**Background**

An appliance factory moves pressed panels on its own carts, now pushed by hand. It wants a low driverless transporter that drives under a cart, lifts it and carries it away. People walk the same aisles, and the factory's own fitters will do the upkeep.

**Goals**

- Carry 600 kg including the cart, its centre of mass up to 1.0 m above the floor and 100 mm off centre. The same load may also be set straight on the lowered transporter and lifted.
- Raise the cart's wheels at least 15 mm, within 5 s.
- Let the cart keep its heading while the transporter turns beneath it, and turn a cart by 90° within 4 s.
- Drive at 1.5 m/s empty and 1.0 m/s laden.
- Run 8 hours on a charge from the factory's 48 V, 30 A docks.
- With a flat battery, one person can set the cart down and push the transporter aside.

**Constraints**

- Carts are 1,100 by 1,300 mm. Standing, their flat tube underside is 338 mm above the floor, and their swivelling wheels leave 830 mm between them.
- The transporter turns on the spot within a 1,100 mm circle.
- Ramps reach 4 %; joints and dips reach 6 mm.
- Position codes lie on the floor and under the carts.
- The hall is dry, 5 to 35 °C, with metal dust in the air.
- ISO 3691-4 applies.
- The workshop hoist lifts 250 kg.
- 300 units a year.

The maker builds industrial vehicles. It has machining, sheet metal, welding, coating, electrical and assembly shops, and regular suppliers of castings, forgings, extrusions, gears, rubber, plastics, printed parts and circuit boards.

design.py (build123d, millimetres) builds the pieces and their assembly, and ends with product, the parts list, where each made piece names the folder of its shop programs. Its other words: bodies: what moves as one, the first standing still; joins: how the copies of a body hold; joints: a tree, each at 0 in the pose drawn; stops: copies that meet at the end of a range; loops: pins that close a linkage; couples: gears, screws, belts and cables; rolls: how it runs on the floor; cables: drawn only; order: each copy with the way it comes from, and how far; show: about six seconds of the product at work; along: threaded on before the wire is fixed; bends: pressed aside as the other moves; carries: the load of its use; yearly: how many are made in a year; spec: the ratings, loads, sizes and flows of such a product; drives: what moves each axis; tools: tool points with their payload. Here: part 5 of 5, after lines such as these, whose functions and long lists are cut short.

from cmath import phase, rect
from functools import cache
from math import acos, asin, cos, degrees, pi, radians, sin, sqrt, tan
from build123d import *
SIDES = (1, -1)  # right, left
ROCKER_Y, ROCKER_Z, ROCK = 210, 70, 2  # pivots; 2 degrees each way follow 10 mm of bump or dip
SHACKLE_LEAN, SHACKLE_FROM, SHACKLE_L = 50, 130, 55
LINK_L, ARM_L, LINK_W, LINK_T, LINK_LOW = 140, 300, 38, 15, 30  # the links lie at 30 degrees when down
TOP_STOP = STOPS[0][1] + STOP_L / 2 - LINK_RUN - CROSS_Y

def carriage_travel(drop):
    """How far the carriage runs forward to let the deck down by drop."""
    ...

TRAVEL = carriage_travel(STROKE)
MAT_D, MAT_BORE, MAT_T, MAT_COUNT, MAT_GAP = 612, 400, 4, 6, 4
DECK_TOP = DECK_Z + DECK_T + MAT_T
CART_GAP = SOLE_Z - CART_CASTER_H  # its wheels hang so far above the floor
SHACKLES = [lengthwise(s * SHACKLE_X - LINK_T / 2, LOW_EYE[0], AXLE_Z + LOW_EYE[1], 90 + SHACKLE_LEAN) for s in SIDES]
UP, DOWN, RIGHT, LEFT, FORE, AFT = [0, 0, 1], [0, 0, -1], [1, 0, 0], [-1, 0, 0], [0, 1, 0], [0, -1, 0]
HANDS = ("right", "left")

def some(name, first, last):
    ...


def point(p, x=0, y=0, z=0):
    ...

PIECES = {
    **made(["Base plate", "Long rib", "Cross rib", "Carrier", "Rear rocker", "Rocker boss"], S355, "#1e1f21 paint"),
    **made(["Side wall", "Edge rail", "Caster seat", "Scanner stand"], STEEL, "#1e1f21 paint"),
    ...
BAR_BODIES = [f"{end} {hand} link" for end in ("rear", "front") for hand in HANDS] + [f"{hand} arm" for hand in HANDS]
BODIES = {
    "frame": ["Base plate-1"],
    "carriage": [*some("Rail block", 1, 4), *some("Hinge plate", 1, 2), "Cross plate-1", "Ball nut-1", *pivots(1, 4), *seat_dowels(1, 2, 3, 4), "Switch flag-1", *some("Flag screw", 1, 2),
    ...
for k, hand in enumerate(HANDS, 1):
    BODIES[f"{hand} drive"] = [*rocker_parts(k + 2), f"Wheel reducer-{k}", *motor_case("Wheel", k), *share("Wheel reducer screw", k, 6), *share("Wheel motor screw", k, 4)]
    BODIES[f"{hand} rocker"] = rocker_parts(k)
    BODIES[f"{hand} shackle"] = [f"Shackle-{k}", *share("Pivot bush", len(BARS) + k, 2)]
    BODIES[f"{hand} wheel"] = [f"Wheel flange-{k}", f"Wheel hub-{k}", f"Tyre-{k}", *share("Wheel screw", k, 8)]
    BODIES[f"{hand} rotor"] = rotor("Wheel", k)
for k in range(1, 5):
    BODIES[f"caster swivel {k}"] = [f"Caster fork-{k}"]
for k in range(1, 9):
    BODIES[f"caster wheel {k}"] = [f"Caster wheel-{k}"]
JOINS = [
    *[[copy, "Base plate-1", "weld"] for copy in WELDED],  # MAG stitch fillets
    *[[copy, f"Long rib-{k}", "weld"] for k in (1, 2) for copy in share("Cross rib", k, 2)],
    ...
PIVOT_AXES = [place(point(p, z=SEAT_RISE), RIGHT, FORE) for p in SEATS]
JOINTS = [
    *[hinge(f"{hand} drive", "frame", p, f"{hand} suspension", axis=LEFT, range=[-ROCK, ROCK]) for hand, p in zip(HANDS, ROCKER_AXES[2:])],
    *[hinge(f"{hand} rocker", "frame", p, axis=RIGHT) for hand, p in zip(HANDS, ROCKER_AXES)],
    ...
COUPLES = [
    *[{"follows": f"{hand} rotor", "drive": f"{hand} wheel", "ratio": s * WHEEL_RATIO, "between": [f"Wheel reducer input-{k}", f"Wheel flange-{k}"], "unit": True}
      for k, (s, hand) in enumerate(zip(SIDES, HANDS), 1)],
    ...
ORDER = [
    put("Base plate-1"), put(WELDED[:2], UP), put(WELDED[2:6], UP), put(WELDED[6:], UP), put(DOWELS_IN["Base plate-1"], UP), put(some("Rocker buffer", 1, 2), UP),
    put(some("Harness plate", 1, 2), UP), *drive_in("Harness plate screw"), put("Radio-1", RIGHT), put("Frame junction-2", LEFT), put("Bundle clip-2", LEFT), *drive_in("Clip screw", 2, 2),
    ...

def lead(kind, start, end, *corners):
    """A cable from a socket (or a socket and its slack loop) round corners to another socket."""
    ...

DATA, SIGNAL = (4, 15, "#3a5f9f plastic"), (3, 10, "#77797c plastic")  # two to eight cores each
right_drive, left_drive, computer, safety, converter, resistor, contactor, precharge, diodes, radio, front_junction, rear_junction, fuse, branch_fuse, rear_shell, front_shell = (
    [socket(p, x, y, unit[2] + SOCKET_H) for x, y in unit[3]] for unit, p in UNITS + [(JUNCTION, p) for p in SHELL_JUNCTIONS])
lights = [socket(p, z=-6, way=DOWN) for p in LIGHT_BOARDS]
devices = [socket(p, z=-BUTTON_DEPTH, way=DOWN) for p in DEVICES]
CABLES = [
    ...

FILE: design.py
    lead(SIGNAL, devices[7], front_shell[1], (205, 350, 140), (205, 350, 165), (205, 400, 165), (120, 400, 165), (120, 450, 165), (-120, 450, 165), (-120, 400, 165), (-200, 400, 165), (-200, 400, 145), (-200, 355, 145), (-280, 355, 145), (-280, 285, 145)),
    lead(DATA, lights[2], front_shell[0], (-200, 365, 75), (-265, 365, 75), (-265, 365, 140), (-265, 300, 140)),
    lead(DATA, lights[3], front_shell[4], (210, 380, 75), (210, 380, 160), (120, 380, 160), (120, 450, 160), (-120, 450, 160), (-120, 395, 160), (-215, 395, 160), (-215, 300, 160)),
    lead(SIGNAL, devices[4], radio[1], (-160, 380, 140), (-160, 380, 120), (-160, 420, 120), (-160, 420, 155), (-120, 420, 155), (-120, 450, 155), (120, 450, 155), (120, 405, 155), (195, 405, 155), (195, 280, 155), (195, 280, 185)),
    lead(SIGNAL, devices[6], radio[2], (160, 375, 140), (200, 375, 140), (200, 280, 140), (200, 280, 205)),
]

product = {
    "name": "Latent lifting AGV, 600 kg, with its cart",
    "yearly": 300,
    "pieces": PIECES,
    "bodies": BODIES,
    "joins": JOINS,
    "joints": JOINTS,
    "loops": [
        *[{"between": [body, "platform"], "at": point(p), "axis": RIGHT} for body, p in zip(BAR_BODIES[1:], PIVOT_AXES[7:])],
        *[{"between": [f"{hand} shackle", f"{hand} rocker"], "at": point(p, SHACKLE_L, 0, LINK_T / 2), "axis": RIGHT} for hand, p in zip(HANDS, SHACKLES)],
    ],
    "couples": COUPLES,
    "stops": [
        {"joint": "lift", "at": TOP_STOP, "between": ["Cross plate-1", "Stop block-1"]},
        {"joint": "lift", "at": TRAVEL, "between": ["Swing arm-1", "Arm rest-1"]},
        *[{"joint": f"{hand} suspension", "at": s * ROCK, "between": [f"Carrier-{k}", f"Rear rocker-{k}"]} for k, hand in enumerate(HANDS, 1) for s in SIDES],
    ],
    "bends": [[f"Rocker buffer-{k}", f"Carrier-{k}"] for k in (1, 2)],
    "rolls": {"along": FORE, "wheels": [["right wheel", "Tyre-1"], ["left wheel", "Tyre-2"], *[[f"caster wheel {k}", f"Caster wheel-{k}"] for k in range(1, 9)]]},
    "drives": [
        *[{"joint": f"{hand} wheel", "by": [f"Wheel motor-{k}", f"Wheel rotor-{k}"], "rated": 33, "peak": 98, "speed": 1200, "brake": True} for k, hand in enumerate(HANDS, 1)],
        {"joint": "lift", "by": ["Lift motor-1", "Lift rotor-1"], "rated": 15000, "peak": 25000, "speed": 20.8, "brake": True},  # at the nut; the peak is the current limit
        {"joint": "turntable", "by": ["Turntable motor-1", "Turntable rotor-1"], "rated": 270, "peak": 400, "speed": 64, "brake": True},  # the peak is the current limit: 57 N m at the reducer
    ],
    "tools": [{"on": "Deck-1", "at": [0, 0, DECK_TOP], "payload_kg": 600}],
    "carries": [{"on": some("Deck mat", 1, MAT_COUNT), "newtons": 5900}],
    # Supply rails
    #   48 V, 80 A: battery - main fuse - isolator, which is locked off from outside; charged with 30 A through the rear contacts and the pack's BMS.
    #     The key switch turns the pack on and off; its charging contacts are dead until the BMS sees a charger.
    #   48 V drive bus, 55 A rated, 120 A for 2 s: isolator - contactor - left servo drive - right servo drive, in 10 mm2.
    #     The precharge relay first fills the bus from the branch fuse, with 2.4 A at most, at the contactor's output side.
    #     The right drive's chopper and the braking resistor take what the pack cannot.
    #   24 V, 6 A, ahead of the contactor: isolator - 7.5 A branch fuse - converter, to the computer (cameras, radio), the safety controller
    #     (scanner, both coils), the control board, and through the diode module to the logic and brake supply of both drives; 100 W with all brakes open.
    #   24 V rescue, 3 A: a hand-held pack - rescue socket in the service cup - diode module - logic and brake supply of both drives, and nothing else.
    #   5 V, 0.5 A and 3.3 V: regulators on the control board, for its chips, the slot switches and the button lamp.
    # Motors, each with a WHEEL_LEAD or MOTOR_LEAD (phases and brake) and an ENCODER_LEAD
    #   left wheel and lift: left servo drive; right wheel and turntable: right servo drive. The drives switch the brakes.
    #   The twin release button is wired to the drives' release inputs and works only with the contactor open, on either 24 V.
    #   One half frees both wheel brakes; the other frees the lift's with its windings shorted, so the deck creeps down or is wound down with a key.
    #   The lead between the drives carries STO, release and CAN.
    # Ways: leads pass the lift in the two side ducts and the turntable's reducer in the cross duct; those that begin in the lift are clipped to its base,
    #   and the platform's hang between two clips.
    # Stop circuit: three stop buttons, two contact edges, scanner, reset button, down switch and both wheels' safe tracks go to the safety controller.
    #   It has the drives ramp down (SS1; 0.9 m/s2 laden, so that the cart stays seated), then cuts STO and the contactor's coil, and the brakes close.
    #   It resets only if the contactor's mirror contact reads open.
    #   It picks the scanner's field by speed and down switch, and allows 1.9 m/s empty (1.1 m to stop), 1.2 m/s laden (0.8 m),
    #   and 0.1 m/s backward or with the narrow field that the computer asks for under a cart.
    # Control board: slot switches, power button, the brake release's third contact, display, four light boards; CAN to drives, battery and computer.
    # Computer: scanner data, depth camera, both code cameras, radio with two antennas. There is no fan: the drives shed their heat into the base plate.
    "cables": CABLES,
    "order": ORDER,
    "show": [
        {"light": True, "seconds": 0.3},
        {"move": {"roll": 700}, "seconds": 1.5},
        {"move": {"turntable": 90}, "seconds": 1.5},
        {"move": {"lift": carriage_travel(CART_GAP)}, "seconds": 1.2},  # sets the cart on its wheels
        {"move": {"lift": 0}, "seconds": 1.2},
        {"move": {"turntable": 0, "roll": 1200}, "seconds": 1.5},
    ],
    "spec": {"grams": 170000, "volts": 48, "run_hours": 8},
}
